**Hand-over after the visit: folding payload drone**

The customer sells survey equipment through dealers. Its users map land, inspect structures and deliver small loads. They want one aircraft for all three: a folding drone with eight electric rotors in four coaxial pairs.

**Flight**
- Take-off limit 15 kg; 10.7 kg ready to fly with packs and camera head.
- Payload 5 kg with the camera head off. Dealers must be able to change the load carrier.
- Hover for 0.66 h at 15 kg, drawing 2,120 W at 25.2 V.
- Each rotor pair pulls up to 80 N at full thrust.
- It should get home after one motor fails.

**It must take**
- Two battery packs: 7S, 28 Ah, 61 × 72 × 300 mm, 3 kg each.
- The customer's camera, 102 × 58 × 38 mm and 240 g, steadied about three axes. Parked, it clears flat ground by 25 mm.

**Size**
- Rotors turning: inside a 1.3 m square pad.
- Folded, propellers off: at most 1,000 mm long.
- Standing: at most 600 mm high.

**Field use**
- One person folds it and changes packs by hand, without tools.
- It stands on a 20° slope.
- It survives a landing at twice full weight on one side.
- Aerials take a 20 N knock.
- Rain and dust, IP65 wanted; −20 to +45 °C.

**Business**
- 100 aircraft a year. This is a premium product: reliability and dealer repair come before price, but waste will be noticed.
- The maker is a small precision machining shop. It cannot lay up carbon, and this volume will not pay for large mould tools.

---

**Loads that set the sizes**

1. **Flight.** 15 kg weighs 147 N, so each pair hovers at 36.8 N. The structure is sized for 80 N a pair.
2. **Landing.** Twice the weight on one skid is 294 N, or 147 N a foot.
3. **Energy.** 2 × 28 Ah × 25.2 V = 1,411 Wh. At 2,120 W that lasts 0.67 h, with nothing in reserve.

**Fitting four big discs round two long packs**

4. **Propellers of 22 inches.** The rotor axes form a 576 mm square, which leaves 17 mm between neighbouring tips before the pods' 3° lean. 24-inch propellers on longer arms would also fit the pad and the folded length. At equal thrust, though, torque grows with diameter: from an estimated 0.60 N m in hover to 0.65, against the motor's rated 0.7. I keep 22.
   - Ideal hover power per pair is 36.8^1.5 / √(2 × 1.225 × 0.245) = 288 W, or 1,150 W in all. The 2,120 W budget therefore asks for 54 % overall.
5. **Arms from the ends of a narrow body, swept 35°.** Hinge to rotor is 298 mm, so full thrust bends the hinge with 80 × 0.298 = 23.8 N m. Arms from the centre would be 407 mm long and give 32.6 N m.
6. **Rear arms 75 mm higher.** The packs lie side by side along the body, and their bay reaches 200 mm behind the middle, under the rear discs. With all arms level, the lower rear blades would pass about 48 mm below the arm axis. The bay starts 15 mm below it, so they would hit. Raised, they clear its roof by over 30 mm.
7. **Each pod leans 3° about its arm.** Coaxial torques nearly cancel; the sideways part of the thrust helps yaw.

**A fold that thrust hardly tries to move**

8. **Upright hinges.** If the arms folded down, the lock would carry the full 23.8 N m, and the folded pods would end 9 mm above the ground at the front. About an upright pin, two plates take that moment instead. Their mid-planes are 28 mm apart, so each sees 850 N. On a 5 mm pin in 2 mm plate that is 85 MPa, easy for 7075-T6.
9. **Bought carbon arm tubes, 25 × 23 mm.** Where the root's spigot ends, 80 × 241 mm / 435 mm³ = 44 MPa.
10. **Friction at the hinge.** Two nested disc springs press acetal washers with 650 N. 650 × 2 faces × 0.2 × 7 mm = 1.8 N m, so a folded arm stays put until about 6 N pushes its pod.
11. **A sprung 6 mm pin locks each arm.** In flight it sees mainly motor torque and side thrust: (1.2 + 4.2 × 0.298) / 0.0175 = 140 N. The same pin latches both packs and the payload tub, seven in all.

**One spine from deck to skids**

12. **Decks, side frames and keel.** Two decks 26 mm apart hold the front arms. The side frames join them and rise at the back to carry the rear arms. A 6 mm keel between the packs ties the deck to legs and payload, so the printed bay carries the packs, nose and aerials; of the leg and payload loads it takes only pressure, where its roof is clamped between keel and deck. Carbon plates would be lighter, but the shop must buy them cut.
13. **Folding legs on a cross beam.** They stand 31° out. A landing on one skid puts 294 × 0.14 = 41 N m on the hinge, or 2.2 kN on the setting pin 19 mm away; the bought pin holds 10 kN. Struts tie the beam's ends to the side frames.
14. **Payload on rails.** The tub slides off backward. Other modules use its rails or the two pylons.

**Drives, camera and signals**

15. **Rotors.** Each outrunner drives its propeller directly, at 0.7 N m rated and 1.2 peak. A 6 mm shaft runs in two 686 bearings. Retaining compound holds the outer rings when the aluminium base gets hot.
16. **Camera head.** Pan, roll and tilt each have a 0.1 N m hollow-shaft motor. Camera and tilt motor sit on opposite sides of the roll axis and balance, leaving mainly friction, wind and acceleration.
17. **Compass and satellite aerial on a mast,** away from the 84 A hover current. Plus and minus leads are laced together.
18. **Cables.** Arm leads pass through the hollow roots on both sides of the pivot, with a loop for folding. Plugs pass their holes before split grommets close them, so the loom is tested on the bench. The arming button's key line runs straight to both packs.

**How it is made at 100 a year**

- Decks and cheeks: routed from 2 mm 7075 sheet; pivot and dowel holes reamed.
- Side frames and keel: routed from 6 mm 6061 plate; edge threads tapped in jigs.
- Arm roots, lock blocks, lugs and leg beam: 7075, turned or milled. Pods and gimbal arms: milled 6061.
- Bay, nose, cap, door and tub: PA12 powder, which needs no mould. Slots in the bay take up its length tolerance against the keel.
- Pivots, lock pins and motor shafts: 420 stainless, turned, hardened and ground.
- Feet: pressed EPDM in a small mould.
- Bought: tubes, propellers, stators, bearings, controllers, packs, autopilot, radio and gimbal motors.

**Assembly and service**

1. Build and run each motor on the bench; build arms, locks and looms.
2. Join lower deck, side frames and spacers; hang the bay with its keel.
3. Lay in the front arms, close the upper deck, and fit pivots and lock block. Add the rear tower.
4. Fit board, tray, nose, legs, aerials, camera head and payload carrier.
5. Close the cap, then plug in and screw on the motors and add propellers.
6. Slide in the packs and shut the door.

Once its propeller is off, a motor comes away with four screws and one plug. The cap's leads have 130 mm to spare, so it lifts clear.

**Check against the brief**

- **10.7 kg ready to fly: missed.** My parts tally is about 11.7 kg, to be weighed. The aluminium plates are part of the cause, but decks and cheeks weigh 0.37 kg and in carbon would still weigh 0.2 kg. The kilogram must come off all the shop's own parts; whether they can spare it is still to be worked out.
- **5 kg payload: missed** within the 15 kg limit: about 4 kg with the camera head off, 3.3 kg with it on. Shedding that kilogram restores 5 kg. The tub holds only about 0.7 litre; bulkier loads need another module.
- **0.66 h and 2,120 W at 15 kg:** the draw is to be tested; the time is missed, as it takes 1,399 of the packs' 1,411 Wh. The autopilot calls it home in time to land with 15 % left, about 6 minutes' hover. That leaves 0.85 × 1,411 / 2,120 = 0.57 h; will the customer accept it?
- **80 N a pair:** missed; peak torque gives about 1.9 × 36.8 = 70 N, so 80 N serves as the structure's load. Is the rest worth heavier motors to the customer? Hinge plates and arm tubes have margin; the whole arm is to be load-tested. Play at the lock allows 3.4 mm at the pod, and more if the pin tilts in its bore.
- **One motor out:** to be tested. At 15 kg, packs and payload set the centre of mass about (6 × 48 + 4 × 34) / 15 = 28 mm behind the middle, so the two rear pairs carry 147 × (1/2 + 28 / 576) = 81 N. If a rear motor fails, its partner must give half of that, 40 N, against roughly 70 / 2 = 35 N at peak torque. The autopilot eases that arm to 25 N and its diagonal opposite to 18 N; the other rear pair then pulls 81 − 25 = 56 N, well above rated torque, and how long it can do so is part of the test.
- **Packs and camera:** met for the camera's size and the packs' section, not for the packs' length. The camera fits; how steadily its three motors hold it is to be tested in flight. And between keel and wall each pack has 62 × 73 mm for its 61 × 72. The bay's outer corners are square for that: sloping shoulders would take 11 mm off the packs' upper edges. Cups in its roof take the heads of the deck screws, and the leg beam is cut clear of its lower corners. Lengthwise, front wall to door lip is 102 + 198 = 300 mm for a 300 mm pack, which leaves no play for tolerance: the lip must be shortened.
- **Changing the load carrier:** met; the tub slides off its rails, and the pylons take other modules.
- **1.3 m pad:** met, about 1,140 mm with the pods' lean.
- **Folded length:** met, 894 mm.
- **Height:** met, 531 mm to the mast head.
- **Parked camera clearance:** 30 mm with roll level, but to be tested unpowered, since no brake holds it there. Rolled about 31° toward its long end it can touch, so the autopilot levels it before landing.
- **By hand, without tools:** met for arms and packs, with knobs, pull pins and a thumb screw. Taking the propellers off to reach the folded length needs a hex key, a miss: a quick-release mount that cannot let go in flight is still to be worked out.
- **20° slope:** about 25° backward, from an estimated centre of mass; to be tested.
- **Landing on one side:** to be drop-tested. The skids are worst: 147 × 155 mm / 88 mm³ = 259 MPa.
- **20 N knock:** about 34 MPa in the blades and 31 MPa in the mast; to be tested.
- **IP65:** missed. Gaskets and grommets help to keep rain out of the body, but the vents have only foam filters, and the motors are open to dust. Watertight membranes must replace the foam, so that the autopilot's barometers still feel the outside pressure, and heat must leave through metal, by a path still to be worked out; will the customer accept open motors?
- **−20 to +45 °C:** to be tested. Frost loosens the acetal bushes in the arm roots, so a barb holds them.
- **Cost:** not costed.

The model that follows doesn't yet have quick-release propeller mounts, sealed vents, the shorter door lip or the cut in weight. I hold its release until these are right, flight with one motor out is proven, and the customer has answered on hover time, thrust and open motors.

design.py (build123d, millimetres) builds the pieces and their assembly, and ends with product, the parts list, where each made piece names the folder of its shop programs. Its other words: bodies: what moves as one, the first standing still; joins: how the copies of a body hold; joints: a tree, each at 0 in the pose drawn; stops: copies that meet at the end of a range; springs: their two ends; cables: drawn only; order: each copy with the way it comes from, and how far; show: about six seconds of the product at work; carries: the load of its use; yearly: how many are made in a year; spec: the ratings, loads, sizes and flows of such a product; drives: what moves each axis; tools: tool points with their payload; balances: it walks, flies, swims or balances. Part 1 of 4:

FILE: design.py
"""Folding coaxial X8 payload drone. The nose points to -y; heights in the chassis count from the front arms' axis."""
import math
from functools import cache

from build123d import *


# ---- Layout
PIVOT_X, PIVOT_Y = 44, 117  # the arms' hinges
ARM_L, ARM_SWEEP = 298, 35  # hinge to rotor axis; angle from the cross axis
FOLD = 90 - ARM_SWEEP  # folded, the arms lie along the body
STEP = 75  # the rear arms stand this much higher
POD_ROLL = 3  # each pod leans about its arm, for yaw
BLADE_FRONT, BLADE_REAR, BLADE_STOWED = 30, -7, 6  # the blades' angles to their arms, as parked and for folding
LEG_X, LEG_Y, LEG_Z = 80, -14, -96  # the legs' hinges
LEG_L, LEG_SPLAY = 272, 31
LEG_SETTINGS = (0, LEG_SPLAY, 60, 90)  # from upright
FOOT_D = 20
HEIGHT = FOOT_D / 2 + LEG_L * math.cos(math.radians(LEG_SPLAY)) - LEG_Z  # front arms above the floor
GLUE, PRINT_PLAY = 0.15, 0.3  # on diameter, in bonded tubes and in printed seats
SEAL_T, SEAL_GAP = 3, 2  # foam gaskets, free and fitted
DOWEL_D, DOWEL_PRESS = 3, 0.02  # ISO 2338 pins; the holes that grip them are reamed so much under

PLATE, GAP = 2, 26
DECK_TOP = GAP / 2 + PLATE
CHASSIS_X, RAIL_T, RAIL_Y = 68, 6, 98
RAIL_X = CHASSIS_X - RAIL_T / 2
BLOCK_Y, BLOCK_T, BLOCK_W, BLOCK_POCKET = 137, 21, 63, 18  # lock block: inner face, depth, width, depth of its pocket
PLATE_END = [(32, BLOCK_Y + BLOCK_T), (54, 136), (54, 114), (CHASSIS_X, 100)]
TOWER_FOOT, TOWER_Y, TOWER_TOP = 20, 58, STEP - DECK_TOP
TOWER_SCREWS = (64, 92)
RAIL_SCREWS_TOP, RAIL_SCREWS_LOW = (-91, -50, -6), (-91, -50, -6, 29, 91)
BLOCK_SCREWS = [(x, BLOCK_Y + 8) for x in (-28, -9, 9, 28)]
BLOCK_DOWELS = [(x, BLOCK_Y + 16) for x in (-14.5, 14.5)]  # through both plates and the block
STACK_X, STACK_YS = 37, (-50, 29)  # posts that carry board and tray
STACK = [(side * STACK_X, y) for side in (1, -1) for y in STACK_YS]
SPACER_D, SPACER_THREAD = 7, 7
KEEL_T, KEEL_CHORD, KEEL_WEB, KEEL_BAYS = 6, 7, 5, 3
KEEL_SCREWS = (-94, *STACK_YS, 93)
RISER_Y, RISER_D, RISER_LEADS = -117, 22, 3.3  # where the battery leads rise: the hole, which passes their plugs, and half their pitch
MAIN_LEAD, ARM_LEAD, GIMBAL_LEAD, SIGNAL_LEAD = 6.3, 5, 3.5, 2  # cables
LEAD_X, LEAD_YS, LEAD_PITCH = 17, (-85, 42), 5.4  # where the arms' leads rise
GROMMET_D, GROMMET_SKIN = 20, 1.5  # an arm's plug passes before the split grommet goes in

# ---- Arm hinge and lock
PIVOT_D, PIVOT_PLAY, PIVOT_HEAD, PIVOT_THREAD = 5, 0.03, (7.6, 1.8), (4, 6.5)
WASHER_D, WASHER_T = 20, 0.5
DISC, DISC_CONE, DISC_TRAVEL, DISC_SEAT = (10, 5.2, 0.5), 0.25, 0.19, 1  # disc springs DIN 2093 A 10, two nested between steel washers: 650 N
DISC_STACK = 2 * DISC[2] + DISC_CONE - DISC_TRAVEL
ARM_GRIP = GAP + 2 * PLATE + 2 * DISC[2] + 1.5 * DISC_SEAT  # the shank guides both discs and ends inside the upper washer
TUBE_D, TUBE_BORE = 25, 23
ROOT_BACK, ROOT_HUB, ROOT_COLLAR, ROOT_SPIGOT, ROOT_BAR, ROOT_BORE = 11, 12, 22, 35, 32, 18
ROOT_PIN_U, ARM_PIN_L = 34, 10  # the pin that clocks the tube on its root
ROOT_BUSH_D, ROOT_BUSH_BORE, ROOT_BUSH_L, ROOT_BUSH_SEAT = 20, 17, 5, 4
BARB_D, BARB_TIP, BARB_L, BARB_RAMP = 20.6, 19.8, 1.3, 0.8  # round the bush's inner end
BARB_GROOVE_D, BARB_GROOVE_W = 20.8, 1.5  # at the bottom of the bush's seat
LUG_H, LUG_T, LUG_SCREW_U, LUG_SCREW_Z = 16, 3, 6, 5
LUG_DOWEL_D, LUG_DOWEL_US = 2.5, (LUG_SCREW_U, -4.5)
LUG_DOWEL_HOLE = 2.55  # the lug slips over the two dowels that its root grips
LOCK_X, LOCK_D, LOCK_BITE, LOCK_TRAVEL, LOCK_EYE, LOCK_LEAD = 21, 6, 5, 5.5, 6.1, 1
LOCK_HEAD, LOCK_GUIDE_D, LOCK_STEM, LOCK_STEM_HOLE, LOCK_FLOOR = 10, 4, 3, 3.3, 2.5
KNOB_D, KNOB_H = 11, 6
SPRING_D, SPRING_WIRE, SPRING_COILS, SPRING_FREE = 5.6, 0.5, 8, 18
SPRING_FITTED = BLOCK_T - LOCK_FLOOR - (LOCK_HEAD - LOCK_BITE)
LATCH_D, LATCH_EYE, LATCH_RAMP = 13, 7, 9  # the same pins latch the packs and the payload tub

# ---- Pod
POD_IN, POD_OUT, POD_W, POD_H, POD_LIP = 17, 13, 38, 42, 2
POD_R, POD_SEAT, WINDOW_R = 3, 5, 3.2
POD_WINDOW, POD_VENT, POD_VENT_Z = 17, (10, 5), 16
CLAMP_U, CLAMP_V, CLAMP_SEAT, CLAMP_ROOM, CLAMP_THREAD, SLIT = -12.75, 15.6, 7, 3.2, 10, 1
COVER_TOP, COVER_LOW, COVER_TIP, COVER_WALL, COVER_FLANGE = 32, 28.5, 22, 1.6, 3
COVER_SCREWS = [(16, 14), (-16, -14)]
LAMP, LAMP_Z = (10, 11), -11
ESC, ESC_Z = (10, 24, 18), 9.75
PHASE_PLUG, PHASE_PLUG_IN, PHASE_PITCH = (4.6, 12), 7, 4  # a motor's three-pole plug, and how far it enters its speed controller
LINER_L = 28
TUBE_L = ARM_L + POD_OUT - POD_LIP - ROOT_COLLAR

# ---- Motor; heights from the pod's face
MOTOR_D, MOTOR_H, MOTOR_BOLTS = 60, 22, 25
BASE_D, BASE_T, BASE_PILOT, BASE_PILOT_H = 50, 2.5, 16, 3
STATOR_D, STATOR_BORE, STATOR_Z, STATOR_H, SLOTS, POLES = 52, 36, 7.5, 8, 24, 28
BEARING_BORE, BEARING_D, BEARING_H, BEARING_TOP, BEARING_TUBE = 6, 13, 5, 16, 17  # bearing 686
BALL_D, BALL_CIRCLE = 2, 9.5
BEARING_PRESS, JOURNAL_PLAY, SHAFT_PRESS = 0.012, 0.008, 0.03  # the outer rings sit in N6, the inner ones slide on g6; the shaft is pressed into the bell
WAVE_T = 0.4  # the wave washer that preloads the bearings, as fitted
PHASE_R, AIR_HOLE = 21.7, 4.5
DRAIN_R, DRAIN_W, DRAIN_H = 16, 4, 3  # a slot from the inboard air hole into the well lets rain out past the pod's face
RING_Z, RING_H, RING_BORE = 6, 12.5, 57
BELL_HUB, BELL_SPOKES, BELL_SPOKE_W = 18, 4, 5  # the base's screws pass between the spokes
SHAFT_HEAD, CLIP_GROOVE, CLIP_T = (7.2, 1), 4, 0.7
PROP_R, PROP_HUB_T, PROP_PILOT, PROP_BOLTS, PROP_INDEX = 279.4, 5, 4, 12, 60
PROP_PLATE_D, PROP_PLATE_T = 22, 2.5
# radius, chord, pitch angle, drop, thickness
BLADE = [(12, 22, 0, 0, 4.8), (32, 24, 7, 0, 4.4), (55, 42, 21, 3, 4.2), (85, 54, 21, 4, 4), (130, 49, 16, 4, 3.4),
         (190, 38, 11, 3.5, 2.6), (245, 27, 9, 3, 2), (268, 19, 8, 3, 1.5), (PROP_R, 8, 7, 3, 1)]

# ---- Battery bay and nose
BAY_X, BAY_LOW, BAY_WALL, BAY_FRONT, BAY_REAR = 67, -93, 2, -104, 200.5
BAY_EDGE, BAY_CORNER = 3, 0.5  # radii outside and inside, where square packs fit
PACK_W, PACK_H, PACK_X, PACK_REAR = 61, 72, 34, 197.5
PACK_GRIP, PACK_GRIP_Z, PACK_LIP = (44, 16, 18), -77, (3, 12)  # finger recess: width, height, depth; the lip that the fingers hook behind
PACK_LATCH_X, PACK_LATCH_Y, PACK_LATCH_Z = 22, 180, -18.5
SOCKET_X, SOCKET_Z, SOCKET_EARS, SOCKET_PAD, SOCKET_L = 20, -72, 12, 6.5, 16
PLUG, PLUG_LENGTH, SHROUD = (26, 12), 10, (29, 15)  # a pack's plug, and the socket's funnel round it
POLE_D, POLE_PITCH, POLE_L = 7, 12, 7  # the socket's two contact pins; the pack's live contacts are recessed
NOSE_X, NOSE_FACE_X, NOSE_Y, NOSE_KNEE, NOSE_LOW, NOSE_BAND = 50, 33, -152, -126, -98, -24
NOSE_RIBS, NOSE_RIB_W = (-43, -82), 56
NOSE_SCREW_X, NOSE_SCREW_ZS, NOSE_BOSS = 38, (-40, -85), 7
NOSE_FLOOR, NOSE_GROMMET_D, NOSE_GROMMET_Y = 3, 12, -121  # the gimbal lead's plugs pass
CHIN_LOW, CHIN_X, CHIN_T = -118, 24, 2
SHELF_SCREW_Y, TAIL_SCREW_Y, STRIP_W = -90, 190, 12
BAY_SLOT = 5  # the two rear screws pass the printed bay in slots, which take up its length against the keel
DOOR_Y, DOOR_T, DOOR_RIB, DOOR_RIB_PITCH, DOOR_BOSS = BAY_REAR + SEAL_GAP, 2.5, 12, 30, 3
DOOR_LAP = 2  # door and gasket stand so far beyond the bay's wall
DOOR_SCREW_Z, DOOR_SCREW_L, SCREW_SEAL = -54, 16, (8, 1, 0.8)  # the seal's diameter, and its thickness free and fitted
KEEL_INSERT, RETAINER = (3.65, 7.5), (6, 0.8)  # the door screw's wire insert, and the washer that keeps the screw in the door
FOAM, PAD = 6, (30, 24)

# ---- Cap and electrics
CAP_X, CAP_Y, CAP_R, CAP_WALL = 52, 133, 10, 1.8
CAP_RIM, CAP_SHOULDER, CAP_TOP = DECK_TOP + SEAL_GAP, 102, 133
CAP_ROOF = (35, -110, 58)  # its flat: half width, front, rear
CAP_BULKHEAD = TOWER_Y - 2
CAP_SCREW_X, CAP_SCREW_UP = 38, 6
VENT_X, VENT_Z, VENT = 35, 112, (14, 4.5)
CLEAT_T, CLEAT_H, CLEAT_SCREWS, CLEAT_ENDS, CLEAT_PLAY, CLEAT_LEAD = 7, 10, (17, 25), (13, 42), 0.3, 0.8
CLEAT_Y = CAP_Y - CAP_WALL - CLEAT_PLAY - CLEAT_T / 2
TAIL_FILTER = (58, 26)
GASKET_W = 4
LID, LID_Y, LID_SCREW = (50, 70, 9), -65, 28
LID_R, LID_ROOM, LID_STOP = 6, 45, 6
BUTTON_Y = 20
BOARD, BOARD_R, BOARD_Y, BOARD_T, BOARD_POST = (88, 114), 4, -22, 2, 8
BOARD_Z = DECK_TOP + BOARD_POST
TRAY_POST = 50
TRAY_Z = BOARD_Z + BOARD_T + TRAY_POST
MAIN_PLUG_X, MAIN_PLUG_YS, MAIN_PLUG_D, MAIN_HOLE = 7, (-66, -53), 12, 7.2  # single-pole plugs with 7 mm contacts: plus, minus
MAIN_PLUGS = [(side * MAIN_PLUG_X, y) for side in (1, -1) for y in MAIN_PLUG_YS]
ESC_PLUG_XS, ESC_PLUG_YS, ESC_PITCH, ESC_HOLE = (20, 28), (-46, 5), 5, 2.2  # XT30 (2+2)
PORTS = {"gimbal": (-14, 21), "autopilot": (0, 27), "radio": (-22, 30), "fan": (22, 30), "right pack": (15, 21), "left pack": (-27, 21), "button": (27, 21)}
PORT_H = 6
PILOT, PILOT_Y, PILOT_SCREWS, PILOT_DECK, PILOT_SOCKET = (44, 95, 31), 4, 38, 17, (10, 38)
RADIO, RADIO_AT, RADIO_SCREWS = (20, 62, 36), (-34, -10), 22
FAN, FAN_T, FAN_AT, FAN_SCREWS = 25, 10, (35.5, -10), [(10, 10), (-10, -10)]

# ---- Landing gear
BEAM_W, BEAM_LOW, BEAM_DEEP, BEAM_SCREWS = 20, -103, -112, (LEG_Y - 18, LEG_Y + 18)
BEAM_FOOT = (12, 46, 12)  # it lies along the keel and takes the skids' pitching moment
BEAM_TOP = -83
STRUT_W, STRUT_T, STRUT_FOOT, STRUT_SCREW_X, STRUT_SCREWS = 16, 2.5, 3, 77, (LEG_Y - 4.5, LEG_Y + 4.5)
QUADRANT_R, QUADRANT_T, QUADRANT_CORNER, SETTING_R = 26, 7, 6, 19
STOP_LAND = 1  # the level stop's thickness at its tip
LEG_D, LEG_BORE, FORK_L, KNUCKLE_L, KNUCKLE_SPIGOT = 16, 14, 31, 34, 30
SPIGOT_BORE, PLUG_FLOOR, PLUG_L = 10, 4, 25
TEE_D, TEE_H, TEE_L, TEE_SCREW_Z, TEE_HOLE, STUB_D, STUB_L = 17, 26, 36, 19, 3.1, 10, 14
SKID_D, SKID_BORE, SKID_SEAT, SKID_L, FOOT_L, FOOT_END = 12, 10, 12.2, 366, 36, 4
LEG_TUBE_L = LEG_L - KNUCKLE_L - TEE_H - 1

# ---- Mast and aerials
MAST_X, MAST_Y, MAST_D, MAST_BORE, MAST_LOW, MAST_TOP = 84, 18, 14, 12, -94, 115
COLLAR_H, COLLAR_BORE, HEAD_W, HEAD_H = 17, 6, 23, 60
HELIX_D, HELIX_H, COMPASS_H = 12, 46, 5  # inside the head
MAST_SCREWS, MAST_SEAT = (MAST_Y - 11, MAST_Y + 11), 90
BRACKET_X, BRACKET_SCREW_Y, BRACKET_SCREW_Z = 73, 13, -83
BRACKET_W, BLADE_SCREW_SINK, COAX_X, COAX_CLIP_Z = 18, 1.5, BAY_X + 2, -50
AERIAL_AT, AERIAL_RISE, AERIAL_L, AERIAL_W, AERIAL_T = (100, -107), 21.5, 122, 19, 5
DIPOLE, DIPOLE_AT = (80, 10, 0.6), 62

# ---- Payload bay
PYLON_YS, PYLON_W, PYLON_T, PYLON_SLOT, PYLON_SCREW = (16, 62), 44, 6, 9, 13
BOX_TOP, BOX_LOW, BOX_W, BOX_LOW_W, BOX_L, BOX_Y = -159, -244, 94, 87, 120, 34
BOX_WALL, BOX_BAR, BOX_LATCH = 2, 6, (PYLON_SCREW, 51)
SLIDE_IN, SLIDE_WEB, SLIDE_OUT, SLIDE_TOP, SLIDE_LOW = 38, 41, 44.2, -6, -9  # the lid's rails, which take the tub or another module

# ---- Gimbal
PAN_Y, GIMBAL_Z = -122, -272  # where its three axes cross
RAKE = 12  # the roll axis rises to the rear
GIMBAL_ROLL, GIMBAL_TILT = 13, 26
DAMPER_X, DAMPER_YS, DAMPER_TOP, DAMPER_H = 39, (-132, -90), -122, 13
HOUSING_TOP = DAMPER_TOP - DAMPER_H - PLATE
HOUSING_UP, HOUSING_DOWN, HOUSING_DECK = (54, 17), (61, 20), 12
HOUSING_SCREWS = [(x, y) for x in (-12, 12) for y in (-22.5, 22.5)]
CONTROLLER_SCREWS = [(x, y) for x in (-18, 18) for y in (-14, 14)]
DRIVE_D, DRIVE_H, DRIVE_PILOT, DRIVE_SCREW = 36, 26, 10, 9
DRIVE_BORE, BUSH_L = 7, 4  # the motors' hollow shafts
PAN_DISC = 26
YOKE_W, YOKE_T, ROLL_BACK, TILT_OUT = 16, 5, 75, 58  # the camera's side balances the tilt motor's about the roll axis
PAN_FACE = HOUSING_TOP - HOUSING_DECK - DRIVE_H - GIMBAL_Z
CAMERA, SHOE_T, SHOE_LIP, SHOE_PLAY = (102, 58, 38), 4, 10, 0.3
CAMERA_END = DRIVE_H + SHOE_T - TILT_OUT
SHOE_SCREWS = [(CAMERA_END + 5, z) for z in (-10, 10)]
SHOE_GROOVE = (5, 2.2)  # the camera lead's way
JACK_PLUG_L = 22

PITCH = {2.5: 0.45, 3: 0.5, 4: 0.7}
CLEAR = {2.5: 2.9, 3: 3.4}
TAPPING_PILOT = 2.3
UP, DOWN = (Align.CENTER, Align.CENTER, Align.MIN), (Align.CENTER, Align.CENTER, Align.MAX)
X, Y, Z = Vector(1, 0, 0), Vector(0, 1, 0), Vector(0, 0, 1)


# ---------------------------------------------------------------- features
def at(x, y, z, out=Z):
    """A place on a face; out points away from the material."""
    return Location(Plane((x, y, z), z_dir=out))


def bore(d, depth):
    Cylinder(d / 2, depth, align=DOWN, mode=Mode.SUBTRACT)


def tapped(d, depth):
    """A blind thread, with its core hole three pitches deeper."""
    bore(d, depth)
    bore(d - PITCH[d], depth + 3 * PITCH[d])


def latch_housing():
    """Printed guide of a lock pin, which comes out at z = 0."""
    Cylinder(LATCH_D / 2, BLOCK_T, align=UP)
    Cylinder((LOCK_D + PRINT_PLAY) / 2, BLOCK_T - LOCK_FLOOR, align=UP, mode=Mode.SUBTRACT)
    Cylinder(LOCK_STEM_HOLE / 2, BLOCK_T, align=UP, mode=Mode.SUBTRACT)


def paired(points):
    return [(side * x, y) for side in (1, -1) for x, y in points]


def mirrored(half):
    """A whole outline from its right half."""
    return half + [(-x, y) for x, y in reversed(half)]


def outline(points, r=0):
    area = sum(a[0] * b[1] - a[1] * b[0] for a, b in zip(points, points[1:] + points[:1]))
    with BuildSketch() as s:
        Polygon(*(points if area > 0 else points[::-1]), align=None)
        if r:
            fillet(s.vertices(), r)
    return s.sketch


def panel(x0, x1, y0, y1, r=0):
    return outline([(x0, y0), (x1, y0), (x1, y1), (x0, y1)], r)


def turn(*profile):
    """Revolves a profile of (diameter, z) about z."""
    revolve(Plane.XZ * outline([(d / 2, z) for d, z in profile]), Axis.Z)


def rim(part, d, z):
    """The round edge of that diameter at that height."""
    return [e for e in part.edges().filter_by(GeomType.CIRCLE) if abs(2 * e.radius - d) < 1e-3 and abs(e.arc_center.Z - z) < 1e-3 and abs(e.normal().Z) > 0.99]


def polar(r, angle):
    return r * math.cos(math.radians(angle)), r * math.sin(math.radians(angle))


def tube(d, inner, length):
    with BuildPart() as p:
        with BuildSketch():
            Circle(d / 2)
            Circle(inner / 2, mode=Mode.SUBTRACT)
        extrude(amount=length)
    return p.part


# ---------------------------------------------------------------- chassis
def hinge_holes(end):
    """In the sketch of a plate: the holes for the pivots and the lock block at that end."""
    with Locations(paired([(PIVOT_X, end * PIVOT_Y)])):
        Circle(PIVOT_D / 2, mode=Mode.SUBTRACT)
    with Locations([(x, end * y) for x, y in BLOCK_DOWELS]):
        Circle(DOWEL_D / 2, mode=Mode.SUBTRACT)
    screw_holes([(x, end * y) for x, y in BLOCK_SCREWS])


def screw_holes(points):
    with Locations(points):
        Circle(CLEAR[3] / 2, mode=Mode.SUBTRACT)


def make_lower_deck():
    with BuildPart() as p:
        with BuildSketch():
            add(outline(mirrored([(x, -y) for x, y in PLATE_END] + [(CHASSIS_X, RAIL_Y + 2)]), 4))
            hinge_holes(-1)
            screw_holes(paired([(RAIL_X, y) for y in RAIL_SCREWS_LOW]) + STACK + [(0, y) for y in KEEL_SCREWS])
            with Locations((0, RISER_Y)):
                Circle(RISER_D / 2, mode=Mode.SUBTRACT)
            for front, rear in zip(KEEL_SCREWS, KEEL_SCREWS[1:]):  # windows between the cross strips
                with GridLocations(66, 0, 2, 1):
                    add(panel(-21, 21, front + 9, rear - 9, 6), mode=Mode.SUBTRACT)
        extrude(amount=PLATE)
    return p.part


def make_upper_deck():
    between = RAIL_X - RAIL_T / 2 - 1
    with BuildPart() as p:
        with BuildSketch():
            add(outline(mirrored([(x, -y) for x, y in PLATE_END] + [(CHASSIS_X, TOWER_FOOT - 10), (between, TOWER_FOOT - 3), (between, TOWER_Y + 2)]), 4))
            hinge_holes(-1)
            screw_holes(paired([(RAIL_X, y) for y in RAIL_SCREWS_TOP] + [(x, -CLEAT_Y) for x in CLEAT_SCREWS]) + STACK)
            with Locations((0, RISER_Y)):
                Circle(RISER_D / 2, mode=Mode.SUBTRACT)
            with Locations(paired([(LEAD_X, y) for y in LEAD_YS])):
                Circle(GROMMET_D / 2, mode=Mode.SUBTRACT)
        extrude(amount=PLATE)
    return p.part


def make_rear_cheek():
    with BuildPart() as p:
        with BuildSketch():
            add(outline(mirrored(PLATE_END + [(CHASSIS_X, TOWER_Y)]), 4))
            hinge_holes(1)
            screw_holes(paired([(RAIL_X, y) for y in TOWER_SCREWS] + [(x, CLEAT_Y) for x in CLEAT_SCREWS]))
            add(panel(-34, 34, TOWER_Y + 9, 102, 8), mode=Mode.SUBTRACT)  # way for leads and air
        extrude(amount=PLATE)
    return p.part


def make_side_frame():
    h = GAP / 2
    with BuildPart() as p:
        with BuildSketch(Plane.YZ):
            add(outline([(-RAIL_Y, -h), (RAIL_Y, -h), (RAIL_Y, TOWER_TOP), (TOWER_Y, TOWER_TOP), (TOWER_FOOT, h), (-RAIL_Y, h)], 3))
            for front, rear in zip(RAIL_SCREWS_LOW, RAIL_SCREWS_LOW[1:]):
                if not front < MAST_Y < rear:
                    last = STRUT_SCREWS[0] - 5 if front < LEG_Y < rear else rear - 6
                    add(panel(front + 6, last, 4 - h, h - 4, 5), mode=Mode.SUBTRACT)
            add(outline([(TOWER_FOOT + 10, h + 2), (RAIL_Y - 7, h + 2), (RAIL_Y - 7, TOWER_TOP - 10), (TOWER_Y, TOWER_TOP - 10)], 5), mode=Mode.SUBTRACT)
        extrude(amount=RAIL_T / 2, both=True)
        with Locations([at(0, y, h) for y in RAIL_SCREWS_TOP] + [at(0, y, -h, -Z) for y in RAIL_SCREWS_LOW]):
            tapped(3, 7)
        with Locations([at(0, y, TOWER_TOP) for y in TOWER_SCREWS]):
            tapped(3, 6)
        with Locations([at(RAIL_T / 2, y, 0, X) for y in MAST_SCREWS + STRUT_SCREWS]):
            bore(3, RAIL_T)
    return p.part


def make_tower_block():
    with BuildPart() as p:
        with BuildSketch(Plane.YZ):
            add(panel(TOWER_Y + 1, RAIL_Y - 1, 0, GAP, 1))
            add(panel(TOWER_SCREWS[0] + 5, TOWER_SCREWS[1] - 5, 5, GAP - 5, 4), mode=Mode.SUBTRACT)
        extrude(amount=RAIL_T / 2, both=True)
        with Locations([at(0, y, GAP) for y in TOWER_SCREWS]):
            bore(CLEAR[3], GAP)
    return p.part


def make_deck_spacer():
    with BuildPart() as p:
        Cylinder(SPACER_D / 2, GAP)
        chamfer(p.edges().filter_by(GeomType.CIRCLE), 0.3)
        with Locations(at(0, 0, GAP / 2), at(0, 0, -GAP / 2, -Z)):
            tapped(3, SPACER_THREAD)
    return p.part


KEEL_FRONT, KEEL_TOP, KEEL_LOW = BAY_FRONT + BAY_WALL + 0.5, -DECK_TOP - BAY_WALL, BAY_LOW + BAY_WALL
KEEL_SCREWS_LOW = (SHELF_SCREW_Y, *BEAM_SCREWS, *PYLON_YS, TAIL_SCREW_Y)


def make_keel():
    top, low = KEEL_TOP - KEEL_CHORD - 3, KEEL_LOW + KEEL_CHORD + 3
    pitch = (BAY_REAR - 14 - BEAM_SCREWS[1]) / KEEL_BAYS
    posts = [KEEL_FRONT + 3.5, BEAM_SCREWS[0], *(BEAM_SCREWS[1] + k * pitch for k in range(KEEL_BAYS + 1))]  # one stands over each screw of the leg beam
    with BuildPart() as p:
        with BuildSketch(Plane.YZ):
            add(panel(KEEL_FRONT, BAY_REAR, KEEL_LOW, KEEL_TOP, 2))
            for k, (front, rear) in enumerate(zip(posts, posts[1:])):  # a truss: two windows a bay, with a diagonal between them
                a, b = front + KEEL_WEB / 2, rear - KEEL_WEB / 2
                up, down = (top, low) if k % 2 else (low, top)
                lean = math.copysign(KEEL_WEB * 0.65, up - down)
                add(outline([(a, up - lean), (a, down), (b - KEEL_WEB * 0.75, down)], 4.5), mode=Mode.SUBTRACT)
                add(outline([(a + KEEL_WEB * 0.75, up), (b, up), (b, down + lean)], 4.5), mode=Mode.SUBTRACT)
        extrude(amount=KEEL_T / 2, both=True)
        with Locations([at(0, y, KEEL_TOP) for y in KEEL_SCREWS] + [at(0, y, KEEL_LOW, -Z) for y in KEEL_SCREWS_LOW]):
            tapped(3, 6.8)
        with Locations(at(0, BAY_REAR, DOOR_SCREW_Z, Y)):  # thread for the wire insert
            bore(KEEL_INSERT[0], 9)
            bore(KEEL_INSERT[0] - PITCH[3], 10.5)
    return p.part


# ---------------------------------------------------------------- arm hinge and lock
def make_lock_block():
    """Its face at y = 0 stops the open arms; its ends stop the folded ones."""
    with BuildPart() as p:
        Box(BLOCK_W, BLOCK_T, GAP, align=(Align.CENTER, Align.MIN, Align.CENTER))
        fillet(p.edges().filter_by(Axis.Z).group_by(Axis.Y)[-1], 4)
        with BuildSketch(Plane.XZ):
            RectangleRounded(10, GAP - 6, 3.5)
        extrude(amount=-BLOCK_POCKET, mode=Mode.SUBTRACT)  # lightening pocket
        with Locations([at(side * LOCK_X, 0, 0, -Y) for side in (1, -1)]):
            bore(LOCK_D, BLOCK_T - LOCK_FLOOR)
            bore(LOCK_STEM_HOLE, BLOCK_T)
        with Locations([at(x, y - BLOCK_Y, side * GAP / 2, side * Z) for x, y in BLOCK_SCREWS for side in (1, -1)]):
            tapped(3, 7)
        with Locations([(x, y - BLOCK_Y, GAP / 2) for x, y in BLOCK_DOWELS]):
            bore(DOWEL_D - DOWEL_PRESS, GAP)
    return p.part


def make_lock_pin():
    """z = 0 lies on the block's inner face."""
    head, shoulder = LOCK_HEAD - LOCK_BITE, BLOCK_T - LOCK_FLOOR - LOCK_TRAVEL
    with BuildPart() as p:
        turn((0, -LOCK_BITE), (LOCK_D - 0.05, -LOCK_BITE), (LOCK_D - 0.05, head), (LOCK_GUIDE_D, head), (LOCK_GUIDE_D, shoulder),
             (LOCK_STEM, shoulder), (LOCK_STEM, BLOCK_T + KNOB_H), (0, BLOCK_T + KNOB_H))
        chamfer(rim(p, LOCK_D - 0.05, -LOCK_BITE), LOCK_LEAD)
        chamfer(rim(p, LOCK_STEM, BLOCK_T + KNOB_H), 0.4)
    return p.part


def make_lock_knob():
    with BuildPart() as p:
        turn((LOCK_STEM, 0), (7, 0), (7, 2.5), (KNOB_D, 2.5), (KNOB_D, KNOB_H), (LOCK_STEM, KNOB_H))
        chamfer(rim(p, KNOB_D, KNOB_H), 0.8)
    return p.part


def make_lock_spring():
    return tube(SPRING_D, SPRING_D - 2 * SPRING_WIRE, SPRING_FITTED)


def pivot_blank(grip):
    """A shoulder pin. On a leg its nut lands on the shoulder; on an arm it loads the disc springs."""
    (head_d, head_h), (thread, length), d = PIVOT_HEAD, PIVOT_THREAD, PIVOT_D - PIVOT_PLAY
    with BuildPart() as p:
        turn((0, -head_h), (head_d, -head_h), (head_d, 0), (d, 0), (d, grip), (thread - 1, grip), (thread - 1, grip + 1.2),
             (thread, grip + 1.2), (thread, grip + length), (0, grip + length))
        chamfer(rim(p, thread, grip + length), 0.5)
        chamfer(rim(p, head_d, -head_h), 0.4)
    return p.part


def pivot(grip):
    head_d, head_h = PIVOT_HEAD
    with BuildPart() as p:
        add(pivot_blank(grip))
        with Locations((0, 0, -head_h)):
            Box(head_d, 1, 1, align=UP, mode=Mode.SUBTRACT)  # driver slot
    return p.part


def make_arm_pivot():
    return pivot(ARM_GRIP)


def make_leg_pivot():
    return pivot(BEAM_W)


def make_hinge_washer():
    return tube(WASHER_D, PIVOT_D + 0.3, WASHER_T)


def make_disc_spring():
    """Drawn unloaded."""
    d, inner, t = DISC
    with BuildPart() as p:
        turn((d, 0), (d, t), (inner, t + DISC_CONE), (inner, DISC_CONE))
    return p.part


def make_spring_seat():
    return tube(DISC[0], PIVOT_D + 0.3, DISC_SEAT)


def arm_root_blank():
    """Along z from the hinge's axis."""
    end, spigot, seat = ROOT_COLLAR + ROOT_SPIGOT, TUBE_BORE - GLUE, ROOT_BUSH_SEAT - ROOT_BACK
    with BuildPart() as p:
        turn((ROOT_BUSH_D, -ROOT_BACK), (ROOT_BAR, -ROOT_BACK), (ROOT_BAR, ROOT_HUB), (TUBE_D, ROOT_HUB), (TUBE_D, ROOT_COLLAR),
             (spigot, ROOT_COLLAR), (spigot, end), (ROOT_BORE, end), (ROOT_BORE, seat),
             (BARB_GROOVE_D, seat), (BARB_GROOVE_D, seat - BARB_GROOVE_W), (ROOT_BUSH_D, seat - BARB_GROOVE_W))
        chamfer(rim(p, spigot, end) + rim(p, ROOT_BORE, end) + rim(p, ROOT_BUSH_D, -ROOT_BACK), 0.6)
    return p.part


def make_arm_root():
    """The arm runs along z, the hinge along y; the lug sits on the -x side."""
    with BuildPart() as p:
        add(arm_root_blank())
        with BuildSketch(Plane.XY.offset(ROOT_HUB)):
            Circle(ROOT_BAR)
            Rectangle(TUBE_D, TUBE_D, mode=Mode.SUBTRACT)
        extrude(amount=-(ROOT_HUB + ROOT_BACK), mode=Mode.SUBTRACT)
        with Locations(at(0, TUBE_D / 2, 0, Y)):
            bore(PIVOT_D, TUBE_D)
        with Locations([at(-TUBE_D / 2, side * LUG_SCREW_Z, LUG_SCREW_U, -X) for side in (1, -1)]):
            bore(2.5, 8)
        with Locations([at(-TUBE_D / 2, 0, u, -X) for u in LUG_DOWEL_US]):
            bore(LUG_DOWEL_D - DOWEL_PRESS, 8)
        with Locations(at(0, TUBE_D / 2, ROOT_PIN_U, Y)):  # through both walls, as the root is turned over for the other hand
            bore(DOWEL_D - DOWEL_PRESS, TUBE_D)
    return p.part


def make_root_bush():
    """Keeps the arm's leads off the root's edge; z = 0 is its mouth. The barb holds it when frost takes the press fit away."""
    d, catch = ROOT_BUSH_D + 0.08, ROOT_BUSH_L - BARB_L
    with BuildPart() as p:
        turn((ROOT_BUSH_BORE, 0), (d, 0), (d, catch), (BARB_D, catch), (BARB_D, ROOT_BUSH_L - BARB_RAMP), (BARB_TIP, ROOT_BUSH_L), (ROOT_BUSH_BORE, ROOT_BUSH_L))
        chamfer(rim(p, ROOT_BUSH_BORE, 0), 1)
    return p.part


def make_lock_lug():
    """In the arm's frame. Its face lands on the lock block, whose pin enters it."""
    def on_arm(x, y):  # from the body's directions, about the open front right arm's hinge
        v = Vector(x, y).rotate(Axis.Z, ARM_SWEEP)
        return v.X, v.Y

    face, pin, seat = PIVOT_Y - BLOCK_Y, LOCK_X - PIVOT_X, -TUBE_D / 2
    with BuildPart() as p:
        with BuildSketch() as s:
            add(outline([(ROOT_HUB - 1, seat), (ROOT_HUB - 1, seat - LUG_T), (-1, seat - LUG_T), on_arm(pin + 8, face), on_arm(pin - 5, face),
                         on_arm(pin - 5, face + 8), (-ROOT_BACK, seat)]))
            fillet(s.vertices().sort_by_distance((-1, seat - LUG_T, 0))[0], 3.2)
        extrude(amount=LUG_H / 2, both=True)
        with Locations([at(LUG_SCREW_U, seat - LUG_T, side * LUG_SCREW_Z, -Y) for side in (1, -1)]):
            bore(CLEAR[2.5], LUG_T)
        with Locations(at(*on_arm(pin, face), 0, on_arm(0, -1))):
            bore(LOCK_EYE, LOCK_BITE + 1)
        with Locations([at(u, seat, 0, Y) for u in LUG_DOWEL_US]):
            bore(LUG_DOWEL_HOLE, LUG_T + 1)
    return p.part


# ---------------------------------------------------------------- arm and pod
def make_arm_tube():
    """The root's pin enters from above (-x). The pod's pin enters from one side or the other, which gives the pod its right or left lean."""
    with BuildPart() as p:
        add(tube(TUBE_D, TUBE_BORE, TUBE_L))
        for angle, u in ((180, ROOT_PIN_U), (90 + POD_ROLL, ARM_L + CLAMP_U), (-90 - POD_ROLL, ARM_L + CLAMP_U)):
            with Locations(at(*polar(TUBE_D / 2, angle), u - ROOT_COLLAR, polar(1, angle))):
                bore(DOWEL_D, 3)
    return p.part


LINER_U = POD_OUT - POD_LIP - LINER_L  # from the rotors' axis


def tube_liner_blank():
    with BuildPart() as p:
        add(tube(TUBE_BORE - GLUE, TUBE_BORE - 2.2, LINER_L))
        chamfer(rim(p, TUBE_BORE - GLUE, 0), 0.4)
    return p.part


def make_tube_liner():
    with BuildPart() as p:
        add(tube_liner_blank())
        with Locations(at(0, -TUBE_BORE / 2, CLAMP_U - LINER_U, -Y)):
            bore(DOWEL_D + 0.2, 3)
    return p.part


MOTOR_SCREWS = [polar(MOTOR_BOLTS / 2, 45 + 90 * k) for k in range(4)]  # motor base: four M3 on a 25 mm circle


def make_pod():
    """x runs out along the arm, z along the rotors' axis."""
    with BuildPart() as p:
        with BuildSketch(Plane.YZ.offset(-POD_IN)):
            RectangleRounded(POD_W, POD_H, POD_R)
        extrude(amount=POD_IN + POD_OUT)
        with Locations(at(-POD_IN, 0, 0, -X)):
            bore(TUBE_D, POD_IN + POD_OUT - POD_LIP)
            bore(TUBE_BORE - 2, POD_IN + POD_OUT)
        chamfer(p.faces().sort_by(Axis.X)[0].inner_wires().edges(), 0.5)
        with BuildSketch(Plane.XZ):
            RectangleRounded(POD_WINDOW, POD_WINDOW, WINDOW_R)
            with GridLocations(0, 2 * POD_VENT_Z, 1, 2):
                RectangleRounded(*POD_VENT, 2.2)
        extrude(amount=POD_W / 2, both=True, mode=Mode.SUBTRACT)
        for side in (1, -1):
            with Locations(at(0, 0, side * POD_H / 2, side * Z)):
                bore(BASE_PILOT, POD_SEAT)
            with Locations([at(x, y, side * POD_H / 2, side * Z) for x, y in MOTOR_SCREWS]):
                tapped(3, 7)
        with Locations([at(POD_OUT, y, z, X) for y, z in COVER_SCREWS]):
            tapped(2.5, 6)
        with BuildSketch(Plane.XY.offset(CLAMP_SEAT)):  # seat of the clamp screw, open to two sides
            add(panel(-POD_IN - 5, CLAMP_U + CLAMP_ROOM, CLAMP_V - CLAMP_ROOM, POD_W, CLAMP_ROOM - 0.1))
        extrude(amount=POD_H, mode=Mode.SUBTRACT)
        with Locations(at(CLAMP_U, CLAMP_V, CLAMP_SEAT)):
            bore(CLEAR[3], CLAMP_SEAT)
            tapped(3, CLAMP_SEAT + CLAMP_THREAD)
        with Locations(at(CLAMP_U, -POD_W / 2, 0, -Y)):  # the pin that clocks it on the tube
            bore(DOWEL_D - DOWEL_PRESS, POD_W / 2)
        Box(2 * POD_W, POD_W, SLIT, align=(Align.CENTER, Align.MIN, Align.CENTER), mode=Mode.SUBTRACT)
    return p.part


def cover_body(wall):
    plans = []
    for z in (0.2 + wall - POD_H / 2, POD_H / 2 - 0.2 - wall):
        w, root, tip = POD_W / 2 - wall, POD_OUT - wall, (COVER_TOP + COVER_LOW) / 2 + (COVER_TOP - COVER_LOW) * z / POD_H
        with BuildSketch(Plane.XY.offset(z)) as s:
            add(outline([(root, -w), (21 - wall / 2, -w), (tip - wall, wall / 2 - COVER_TIP / 2), (tip - wall, COVER_TIP / 2 - wall / 2), (21 - wall / 2, w), (root, w)]))
            fillet(s.vertices().filter_by_position(Axis.X, POD_OUT + 1, 99), 5 - wall)
        plans.append(s.sketch)
    with BuildPart() as p:
        loft(plans)
    return p.part


COVER_LEAN = math.degrees(math.atan((COVER_TOP - COVER_LOW) / POD_H))
LAMP_AT = Pos((COVER_TOP + COVER_LOW) / 2, 0, 0) * Rot(0, COVER_LEAN, 0) * Pos(0, 0, LAMP_Z)


def make_pod_cover():
    with BuildPart() as p:
        add(cover_body(0))
        add(cover_body(COVER_WALL), mode=Mode.SUBTRACT)
        for y, z in COVER_SCREWS:
            with BuildPart() as boss:
                with Locations((POD_OUT, y + math.copysign(1.3, y), z)):
                    Box(20, 10, 10, align=(Align.MIN, Align.CENTER, Align.CENTER))
                add(cover_body(COVER_WALL / 2), mode=Mode.INTERSECT)
            with Locations(at(POD_OUT + COVER_FLANGE, y, z, X)):
                bore(CLEAR[2.5], COVER_FLANGE)
            with BuildSketch(Plane.YZ.offset(POD_OUT + COVER_FLANGE)):
                with Locations((y + math.copysign(2, y), z)):
                    SlotCenterToCenter(4, 5.2)
            extrude(amount=20, mode=Mode.SUBTRACT)
        with BuildSketch():  # notches for the motors' plugs, open toward the pod
            add(panel(0, PHASE_R + PHASE_PLUG[0] / 2 + 0.4, -PHASE_PLUG[1] / 2 - 0.4, PHASE_PLUG[1] / 2 + 0.4, 2))
        extrude(amount=POD_H / 2, both=True, mode=Mode.SUBTRACT)
        with Locations(LAMP_AT):
            Box(6, LAMP[0] + 0.3, LAMP[1] + 0.3, mode=Mode.SUBTRACT)
    return p.part


def make_lamp():
    with BuildPart() as p:
        with BuildSketch(Plane.YZ.offset(-COVER_WALL)):
            Rectangle(*LAMP)
        extrude(amount=COVER_WALL + 1.5)
        fillet(p.faces().sort_by(Axis.X)[-1].edges(), 1)
        with BuildSketch(Plane.YZ.offset(-COVER_WALL)):
            Rectangle(LAMP[0] + 2, LAMP[1] + 2)
        extrude(amount=-1.2)
    return p.part


def phase_plan(play=0):
    w, length = PHASE_PLUG
    return panel(-w / 2 - play, w / 2 + play, -length / 2 - play, length / 2 + play, 2 + play)


def make_speed_controller():
    """Its motor socket looks along +z, and floats behind its funnel."""
    with BuildPart() as p:
        Box(*ESC, align=(Align.MIN, Align.CENTER, Align.CENTER))
        fillet(p.edges().filter_by(Axis.X), 1.5)
        mouth = Pos(PHASE_R - POD_OUT, 0, ESC[2] / 2)
        extrude(mouth * phase_plan(1.1), -PHASE_PLUG_IN - 1)
        extrude(mouth * phase_plan(0.05), -PHASE_PLUG_IN, mode=Mode.SUBTRACT)
        chamfer(p.faces().sort_by(Axis.Z)[-1].inner_wires().edges(), 0.6)
    return p.part


def make_phase_plug():
    """Bonded into the motor's base, whose underside lies at z = 0."""
    with BuildPart() as p:
        extrude(Plane.XY.offset(BASE_T) * phase_plan(), ESC_Z + ESC[2] / 2 - PHASE_PLUG_IN - POD_H / 2 - BASE_T)
        chamfer(p.faces().sort_by(Axis.Z)[0].edges(), 0.4)
    return p.part


# ---------------------------------------------------------------- motor and propeller
def motor_base_blank():
    top, step, seat = STATOR_Z + STATOR_H, BEARING_D - 1.5, BEARING_D - BEARING_PRESS
    with BuildPart() as p:
        turn((seat, -BASE_PILOT_H), (BASE_PILOT - 0.05, -BASE_PILOT_H), (BASE_PILOT - 0.05, 0), (BASE_D, 0), (BASE_D, BASE_T),
             (STATOR_BORE + 2, BASE_T), (STATOR_BORE + 2, STATOR_Z), (STATOR_BORE - 0.05, STATOR_Z), (STATOR_BORE - 0.05, top), (BEARING_TUBE, top),
             (BEARING_TUBE, BEARING_TOP), (seat, BEARING_TOP), (seat, BEARING_TOP - BEARING_H), (step, BEARING_TOP - BEARING_H),
             (step, BEARING_H - BASE_PILOT_H), (seat, BEARING_H - BASE_PILOT_H))
        chamfer(rim(p, seat, BEARING_TOP) + rim(p, seat, -BASE_PILOT_H) + rim(p, BASE_PILOT - 0.05, -BASE_PILOT_H) + rim(p, STATOR_BORE - 0.05, top), 0.3)
    return p.part


def phase_notch():
    w, length = PHASE_PLUG
    return panel(PHASE_R - w / 2 - 0.05, BASE_D / 2 + 6, -length / 2 - 0.05, length / 2 + 0.05, 2.05)


def make_motor_base():
    with BuildPart() as p:
        add(motor_base_blank())
        with BuildSketch(Plane.XY.offset(BASE_T)):  # well between the bearing tube and the stator's seat
            Circle(STATOR_BORE / 2 - 1.5)
            Circle(BEARING_TUBE / 2, mode=Mode.SUBTRACT)
        extrude(amount=BEARING_TOP, mode=Mode.SUBTRACT)
        with Locations([at(x, y, BASE_T) for x, y in MOTOR_SCREWS]):
            bore(CLEAR[3], BASE_T)
        with Locations((0, 0, BASE_T)), PolarLocations(PHASE_R, 5, start_angle=60, angular_range=300, rotate=False):  # for air
            bore(AIR_HOLE, BASE_T)
        extrude(phase_notch(), BASE_T, mode=Mode.SUBTRACT)
        with BuildSketch(), Locations((-(PHASE_R + DRAIN_R) / 2, 0)):
            SlotCenterToCenter(PHASE_R - DRAIN_R, DRAIN_W)
        extrude(amount=DRAIN_H, mode=Mode.SUBTRACT)
    return p.part


COIL_R, COIL_L, TOOTH_W = 22.2, 4.4, 2


def make_stator():
    with BuildPart() as p:
        with BuildSketch():
            Circle(STATOR_D / 2)
            Circle(STATOR_D / 2 - 1, mode=Mode.SUBTRACT)
            with Locations(Rot(0, 0, 180 / SLOTS)), PolarLocations(STATOR_D / 2, SLOTS):
                Rectangle(3, 1.4, mode=Mode.SUBTRACT)
            Circle(STATOR_BORE / 2 + 1.6)
            with PolarLocations(COIL_R, SLOTS):
                Rectangle(6.4, TOOTH_W)
            Circle(STATOR_BORE / 2, mode=Mode.SUBTRACT)
        extrude(amount=STATOR_H)
    return p.part


def make_winding():
    """24 coils, linked by a ring of wire under them."""
    with BuildPart() as coil:
        with BuildSketch(Plane.YZ):
            RectangleRounded(5, STATOR_H + 4.6, 2)
            Rectangle(TOOTH_W, STATOR_H, mode=Mode.SUBTRACT)
        extrude(amount=COIL_L / 2, both=True)
    with BuildPart() as p:
        with Locations((0, 0, STATOR_H / 2)), PolarLocations(COIL_R, SLOTS):
            add(coil.part)
        with Locations((0, 0, -3)):
            add(tube(2 * PHASE_R + 3, 2 * PHASE_R - 2, 1.2))
    return p.part


def make_magnet_ring():
    with BuildPart() as p:
        add(tube(MOTOR_D, RING_BORE, RING_H))
        with Locations((0, 0, STATOR_Z - RING_Z + STATOR_H / 2)), PolarLocations(STATOR_D / 2 + 0.3, POLES):
            Box(2.6, 4.6, STATOR_H + 1, align=(Align.MIN, Align.CENTER, Align.CENTER))
    return p.part


def motor_bell_blank():
    ring, spigot, (head_d, head_h) = RING_Z + RING_H, RING_BORE - 0.05, SHAFT_HEAD
    with BuildPart() as p:
        turn((BEARING_BORE, BEARING_TOP), (8, BEARING_TOP), (8, BEARING_TOP + 0.5), (BELL_HUB, BEARING_TOP + 0.5), (BELL_HUB, ring + 0.5), (spigot - 3, ring + 0.5),
             (spigot - 3, ring - 2), (spigot, ring - 2), (spigot, ring), (MOTOR_D, ring), (MOTOR_D, ring + 1.2), (MOTOR_D - 8, MOTOR_H - 0.8),
             (PROP_PLATE_D + 2, MOTOR_H - 0.8), (PROP_PLATE_D, MOTOR_H), (head_d + 0.2, MOTOR_H), (head_d + 0.2, MOTOR_H - head_h), (BEARING_BORE, MOTOR_H - head_h))
        chamfer(rim(p, spigot, ring - 2), 0.3)
    return p.part


PROP_SCREWS = paired([(PROP_BOLTS / 2, 0)])  # propeller seat: 4 mm pilot, two M3 at 12 mm; the bell has three such pairs, to index the propeller for balance


def make_motor_bell():
    with BuildPart() as p:
        add(motor_bell_blank())
        with BuildSketch(Plane.XY.offset(MOTOR_H)) as windows:
            Circle(MOTOR_D / 2 - 5)
            Circle(BELL_HUB / 2 + 0.3, mode=Mode.SUBTRACT)
            with PolarLocations(MOTOR_D / 4, BELL_SPOKES):
                Rectangle(MOTOR_D / 2, BELL_SPOKE_W, mode=Mode.SUBTRACT)
            fillet(windows.vertices(), 2.2)
        extrude(amount=-4, mode=Mode.SUBTRACT)
        with Locations((0, 0, MOTOR_H)), PolarLocations(PROP_BOLTS / 2, 360 // PROP_INDEX):
            bore(3, MOTOR_H - BEARING_TOP)
    return p.part


CLIP_TOP = -BASE_PILOT_H - WAVE_T
CLIP_Z = CLIP_TOP - CLIP_T - 0.05


def make_motor_shaft():
    (head_d, head_h), end, tip = SHAFT_HEAD, CLIP_Z - 1.5, MOTOR_H + PROP_HUB_T + 2
    journal, seat = BEARING_BORE - JOURNAL_PLAY, BEARING_BORE + SHAFT_PRESS
    with BuildPart() as p:
        turn((0, end), (journal, end), (journal, CLIP_Z), (CLIP_GROOVE, CLIP_Z), (CLIP_GROOVE, CLIP_TOP), (journal, CLIP_TOP),
             (journal, BEARING_TOP + 0.2), (seat, BEARING_TOP + 0.5), (seat, MOTOR_H - head_h),
             (head_d, MOTOR_H - head_h), (head_d, MOTOR_H - 0.1), (PROP_PILOT - 0.05, MOTOR_H - 0.1), (PROP_PILOT - 0.05, tip), (0, tip))
        chamfer(rim(p, journal, end) + rim(p, PROP_PILOT - 0.05, tip), 0.4)
    return p.part


def make_bearing_inner():
    with BuildPart() as p:
        add(tube(8.2, BEARING_BORE, BEARING_H))
        with Locations((0, 0, BEARING_H / 2)):
            Torus(BALL_CIRCLE / 2, BALL_D / 2 + 0.01, mode=Mode.SUBTRACT)
    return p.part


def make_bearing_outer():
    with BuildPart() as p:
        turn((11, 0), (BEARING_D, 0), (BEARING_D, BEARING_H), (11, BEARING_H), (11, BEARING_H - 0.3), (8.3, BEARING_H - 0.3), (8.3, 0.3), (11, 0.3))
        with Locations((0, 0, BEARING_H / 2)):
            Torus(BALL_CIRCLE / 2, BALL_D / 2)
    return p.part


def make_wave_washer():
    return tube(8.2, BEARING_BORE + 0.1, WAVE_T + 0.15)


def make_clip():
    with BuildPart() as p:
        add(tube(9, CLIP_GROOVE, CLIP_T))
        with Locations((0, 4, 0)):
            Box(3.3, 8, 2, mode=Mode.SUBTRACT)
    return p.part

def aerofoil(r, chord, angle, drop, t):
    plane = Plane((r, 0, PROP_HUB_T / 2 - drop), x_dir=(0, *polar(1, angle)), z_dir=X)
    c = chord / 2
    with BuildSketch(plane) as s:
        with BuildLine():
            skin = Spline((-c, 0.2), (-0.3 * c, 0.4 * t), (0.45 * c, 0.5 * t), (0.88 * c, 0.25 * t), (c, -0.08 * t), (0.85 * c, -0.36 * t), (0.3 * c, -0.45 * t),
                          (-0.4 * c, -0.3 * t), (-c, -0.2))
            Line(skin @ 1, skin @ 0)
        make_face()
    return s.sketch


@cache
def make_propeller_ccw():
    with BuildPart() as blade:
        loft([aerofoil(*row) for row in BLADE])
    with BuildPart() as p:
        with BuildSketch():
            RectangleRounded(34, 25, 8)
        extrude(amount=PROP_HUB_T)
        with PolarLocations(0, 2):
            add(blade.part)
        with Locations((0, 0, PROP_HUB_T)):
            bore(PROP_PILOT, PROP_HUB_T)
            with Locations(PROP_SCREWS):
                bore(3.2, PROP_HUB_T)
    return p.part


def make_propeller_cw():
    return mirror(make_propeller_ccw(), Plane.XZ)


def prop_plate_blank():
    with BuildPart() as p:
        add(tube(PROP_PLATE_D, PROP_PILOT + 0.1, PROP_PLATE_T))
        chamfer(rim(p, PROP_PLATE_D, PROP_PLATE_T), 0.8)
    return p.part


def make_prop_plate():
    with BuildPart() as p:
        add(prop_plate_blank())
        with Locations([at(x, y, PROP_PLATE_T) for x, y in PROP_SCREWS]):
            bore(3.2, PROP_PLATE_T)
    return p.part


# ---------------------------------------------------------------- battery bay and nose
def bay_section(inset=0):
    return outline(mirrored([(BAY_X - inset, -DECK_TOP - inset), (BAY_X - inset, BAY_LOW + inset)]), BAY_CORNER if inset > 0 else BAY_EDGE)


def across(y):
    """The plane across the body at y, seen from the front."""
    return Plane.XZ.offset(-y)


NOSE_SCREWS = paired([(NOSE_SCREW_X, z) for z in NOSE_SCREW_ZS])
SOCKET_SCREWS = paired([(SOCKET_X, SOCKET_Z + side * SOCKET_EARS) for side in (1, -1)])
PACK_LATCHES = [(side * PACK_LATCH_X, PACK_LATCH_Y, PACK_LATCH_Z) for side in (1, -1)]


STRIP_SCREWS = [(0, y) for y in (*BEAM_SCREWS, *PYLON_YS)]


def strip_plan(play=0):
    half = STRIP_W / 2 + play
    return panel(-half, half, LEG_Y - BEAM_FOOT[1] / 2 - play, PYLON_YS[-1] + half, 2 + play)


def make_floor_strip():
    """Let into the bay's floor, so that leg beam and pylons bear on the keel through metal."""
    with BuildPart() as p:
        with BuildSketch():
            add(strip_plan())
            screw_holes(STRIP_SCREWS)
        extrude(amount=BAY_WALL)
    return p.part


def make_battery_bay():
    with BuildPart() as p:
        extrude(across(BAY_REAR) * bay_section(), BAY_REAR - BAY_FRONT)
        extrude(across(BAY_REAR) * bay_section(BAY_WALL), BAY_REAR - BAY_FRONT - BAY_WALL, mode=Mode.SUBTRACT)
        with BuildSketch(across(BAY_FRONT)):  # seats of the two sockets
            with Locations(paired([(SOCKET_X, SOCKET_Z)])):
                RectangleRounded(SHROUD[0] + 4, SHROUD[1] + 4, 4)
                SlotOverall(2 * SOCKET_EARS + 8, 8, rotation=90)
        extrude(amount=SOCKET_PAD)
        with BuildSketch(across(BAY_FRONT + BAY_WALL)):
            with Locations(paired([(SOCKET_X, SOCKET_Z)])):
                RectangleRounded(SHROUD[0] + PRINT_PLAY, SHROUD[1] + PRINT_PLAY, 3.5)
        extrude(amount=BAY_WALL + SOCKET_PAD, mode=Mode.SUBTRACT)
        with Locations([at(x, BAY_FRONT - SOCKET_PAD, z, -Y) for x, z in SOCKET_SCREWS]):
            bore(TAPPING_PILOT, SOCKET_PAD + 0.5)
        with Locations([at(x, BAY_FRONT - NOSE_BOSS, z, -Y) for x, z in NOSE_SCREWS]):
            Cylinder(4, NOSE_BOSS, align=DOWN)
            bore(TAPPING_PILOT, NOSE_BOSS + 0.5)
        for side in (1, -1):  # pads for the aerial brackets
            with Locations((side * (BAY_X + BRACKET_X - 1) / 2, MAST_Y, BRACKET_SCREW_Z)):
                Box(BRACKET_X - BAY_X + 1, 2 * BRACKET_SCREW_Y + 10, 10)
            with Locations([at(side * BRACKET_X, MAST_Y + k * BRACKET_SCREW_Y, BRACKET_SCREW_Z, side * X) for k in (1, -1)]):
                bore(TAPPING_PILOT, BRACKET_X - BAY_X + 1)
            with BuildSketch(Plane.XY.offset(COAX_CLIP_Z)), Locations((side * (COAX_X - 0.4), LEAD_YS[1])):  # eye for the coaxial leads
                RectangleRounded(5.6, 18, 1.2)
                Rectangle(3.2, 14, mode=Mode.SUBTRACT)
            extrude(amount=6)
        for y, length, width in [(LEG_Y, 110, BEAM_W)] + [(y, PYLON_W, PYLON_T) for y in PYLON_YS]:  # ribs that locate beam and pylons
            with Locations((0, y, BAY_LOW)), GridLocations(0, width + 2.4, 1, 2):
                Box(length, 2, 2, align=DOWN)
        extrude(Plane.XY.offset(KEEL_LOW) * strip_plan(PRINT_PLAY / 2), -2 * BAY_WALL, mode=Mode.SUBTRACT)
        with Locations([at(0, y, -DECK_TOP) for y in KEEL_SCREWS[:-1]] + [at(0, SHELF_SCREW_Y, BAY_LOW, -Z)]):
            bore(CLEAR[3], BAY_WALL)
        for y, z in ((KEEL_SCREWS[-1], KEEL_TOP), (TAIL_SCREW_Y, BAY_LOW)):
            with BuildSketch(Plane.XY.offset(z)), Locations((0, y)):
                SlotOverall(BAY_SLOT, CLEAR[3], rotation=90)
            extrude(amount=BAY_WALL, mode=Mode.SUBTRACT)
        with Locations([(x, y, -DECK_TOP - 1) for x, y in paired([(RAIL_X - 2, y) for y in RAIL_SCREWS_LOW])]):  # floors under the deck's outer screw heads
            Box(6, 9, BAY_WALL, align=DOWN)
        with Locations([(x, y, -DECK_TOP) for x, y in paired([(RAIL_X, y) for y in RAIL_SCREWS_LOW])]):
            bore(7, BAY_WALL)
        with Locations([at(x, y, -DECK_TOP) for x, y in STACK]):  # closed cups for screw heads
            Cylinder(4.5, BAY_WALL + 1, align=DOWN)
            bore(7, BAY_WALL)
        with Locations([(x, y, -DECK_TOP) for x, y, _ in PACK_LATCHES]):
            bore(LATCH_D + PRINT_PLAY, BAY_WALL)
    return p.part


def make_latch_guide():
    """Its foot is bonded to the bay's roof, and its nose in the roof's hole takes the pack's pull."""
    with BuildPart() as p:
        with Locations((0, 0, -DECK_TOP - PACK_LATCH_Z)):
            Cylinder(LATCH_D, 1.5, align=UP)
            with Locations((0, 0, 1.5)):
                Cone(LATCH_D, LATCH_D / 2, 4, align=UP)
        latch_housing()
        chamfer(rim(p, LATCH_D, 0), 0.5)
    return p.part


DOOR_FACE = DOOR_Y + DOOR_T + DOOR_BOSS


def make_bay_door():
    """Its stop lands on the keel and sets the gasket's squeeze; the ribs keep its ends down."""
    with BuildPart() as p:
        extrude(across(DOOR_Y + DOOR_T) * bay_section(-DOOR_LAP), DOOR_T)
        with BuildSketch(across(DOOR_Y)):  # lip
            add(bay_section(BAY_WALL + PRINT_PLAY))
            add(bay_section(BAY_WALL + 1.8), mode=Mode.SUBTRACT)
            Rectangle(KEEL_T + 1, -3 * BAY_LOW, mode=Mode.SUBTRACT)
        extrude(amount=SEAL_GAP + 2.5)
        with BuildSketch(across(DOOR_FACE)), Locations((0, DOOR_SCREW_Z)):  # boss and stop
            RectangleRounded(10, DOOR_RIB_PITCH, 1)
        extrude(amount=DOOR_FACE - BAY_REAR)
        with BuildSketch(across(DOOR_Y + DOOR_T)), Locations((0, DOOR_SCREW_Z)), GridLocations(0, DOOR_RIB_PITCH, 1, 2):
            SlotOverall(2 * BAY_X - 8, 2.5)
        extrude(amount=-DOOR_RIB)
        with BuildSketch(Plane.XY.offset(BAY_LOW)):  # the ribs run out toward the sides
            for side in (1, -1):
                add(outline([(side * 20, DOOR_Y + DOOR_T + DOOR_RIB), (side * BAY_X, DOOR_Y + DOOR_T + 2), (side * BAY_X, DOOR_Y + DOOR_T + DOOR_RIB)]))
        extrude(amount=-BAY_LOW, mode=Mode.SUBTRACT)
        with Locations(at(0, DOOR_FACE, DOOR_SCREW_Z, Y)):
            bore(CLEAR[3], DOOR_FACE - BAY_REAR)
        with Locations(at(0, BAY_REAR, DOOR_SCREW_Z, -Y)):
            bore(RETAINER[0] + 0.5, 2 * RETAINER[1])
    return p.part


def make_door_gasket():
    with BuildPart() as p:
        with BuildSketch():
            add(bay_section(-DOOR_LAP))
            add(bay_section(BAY_WALL + PRINT_PLAY), mode=Mode.SUBTRACT)
        extrude(amount=SEAL_T)
    return p.part


def make_screw_seal():
    return tube(SCREW_SEAL[0], 3, SCREW_SEAL[1])


def make_screw_retainer():
    return tube(RETAINER[0], 2.9, RETAINER[1])
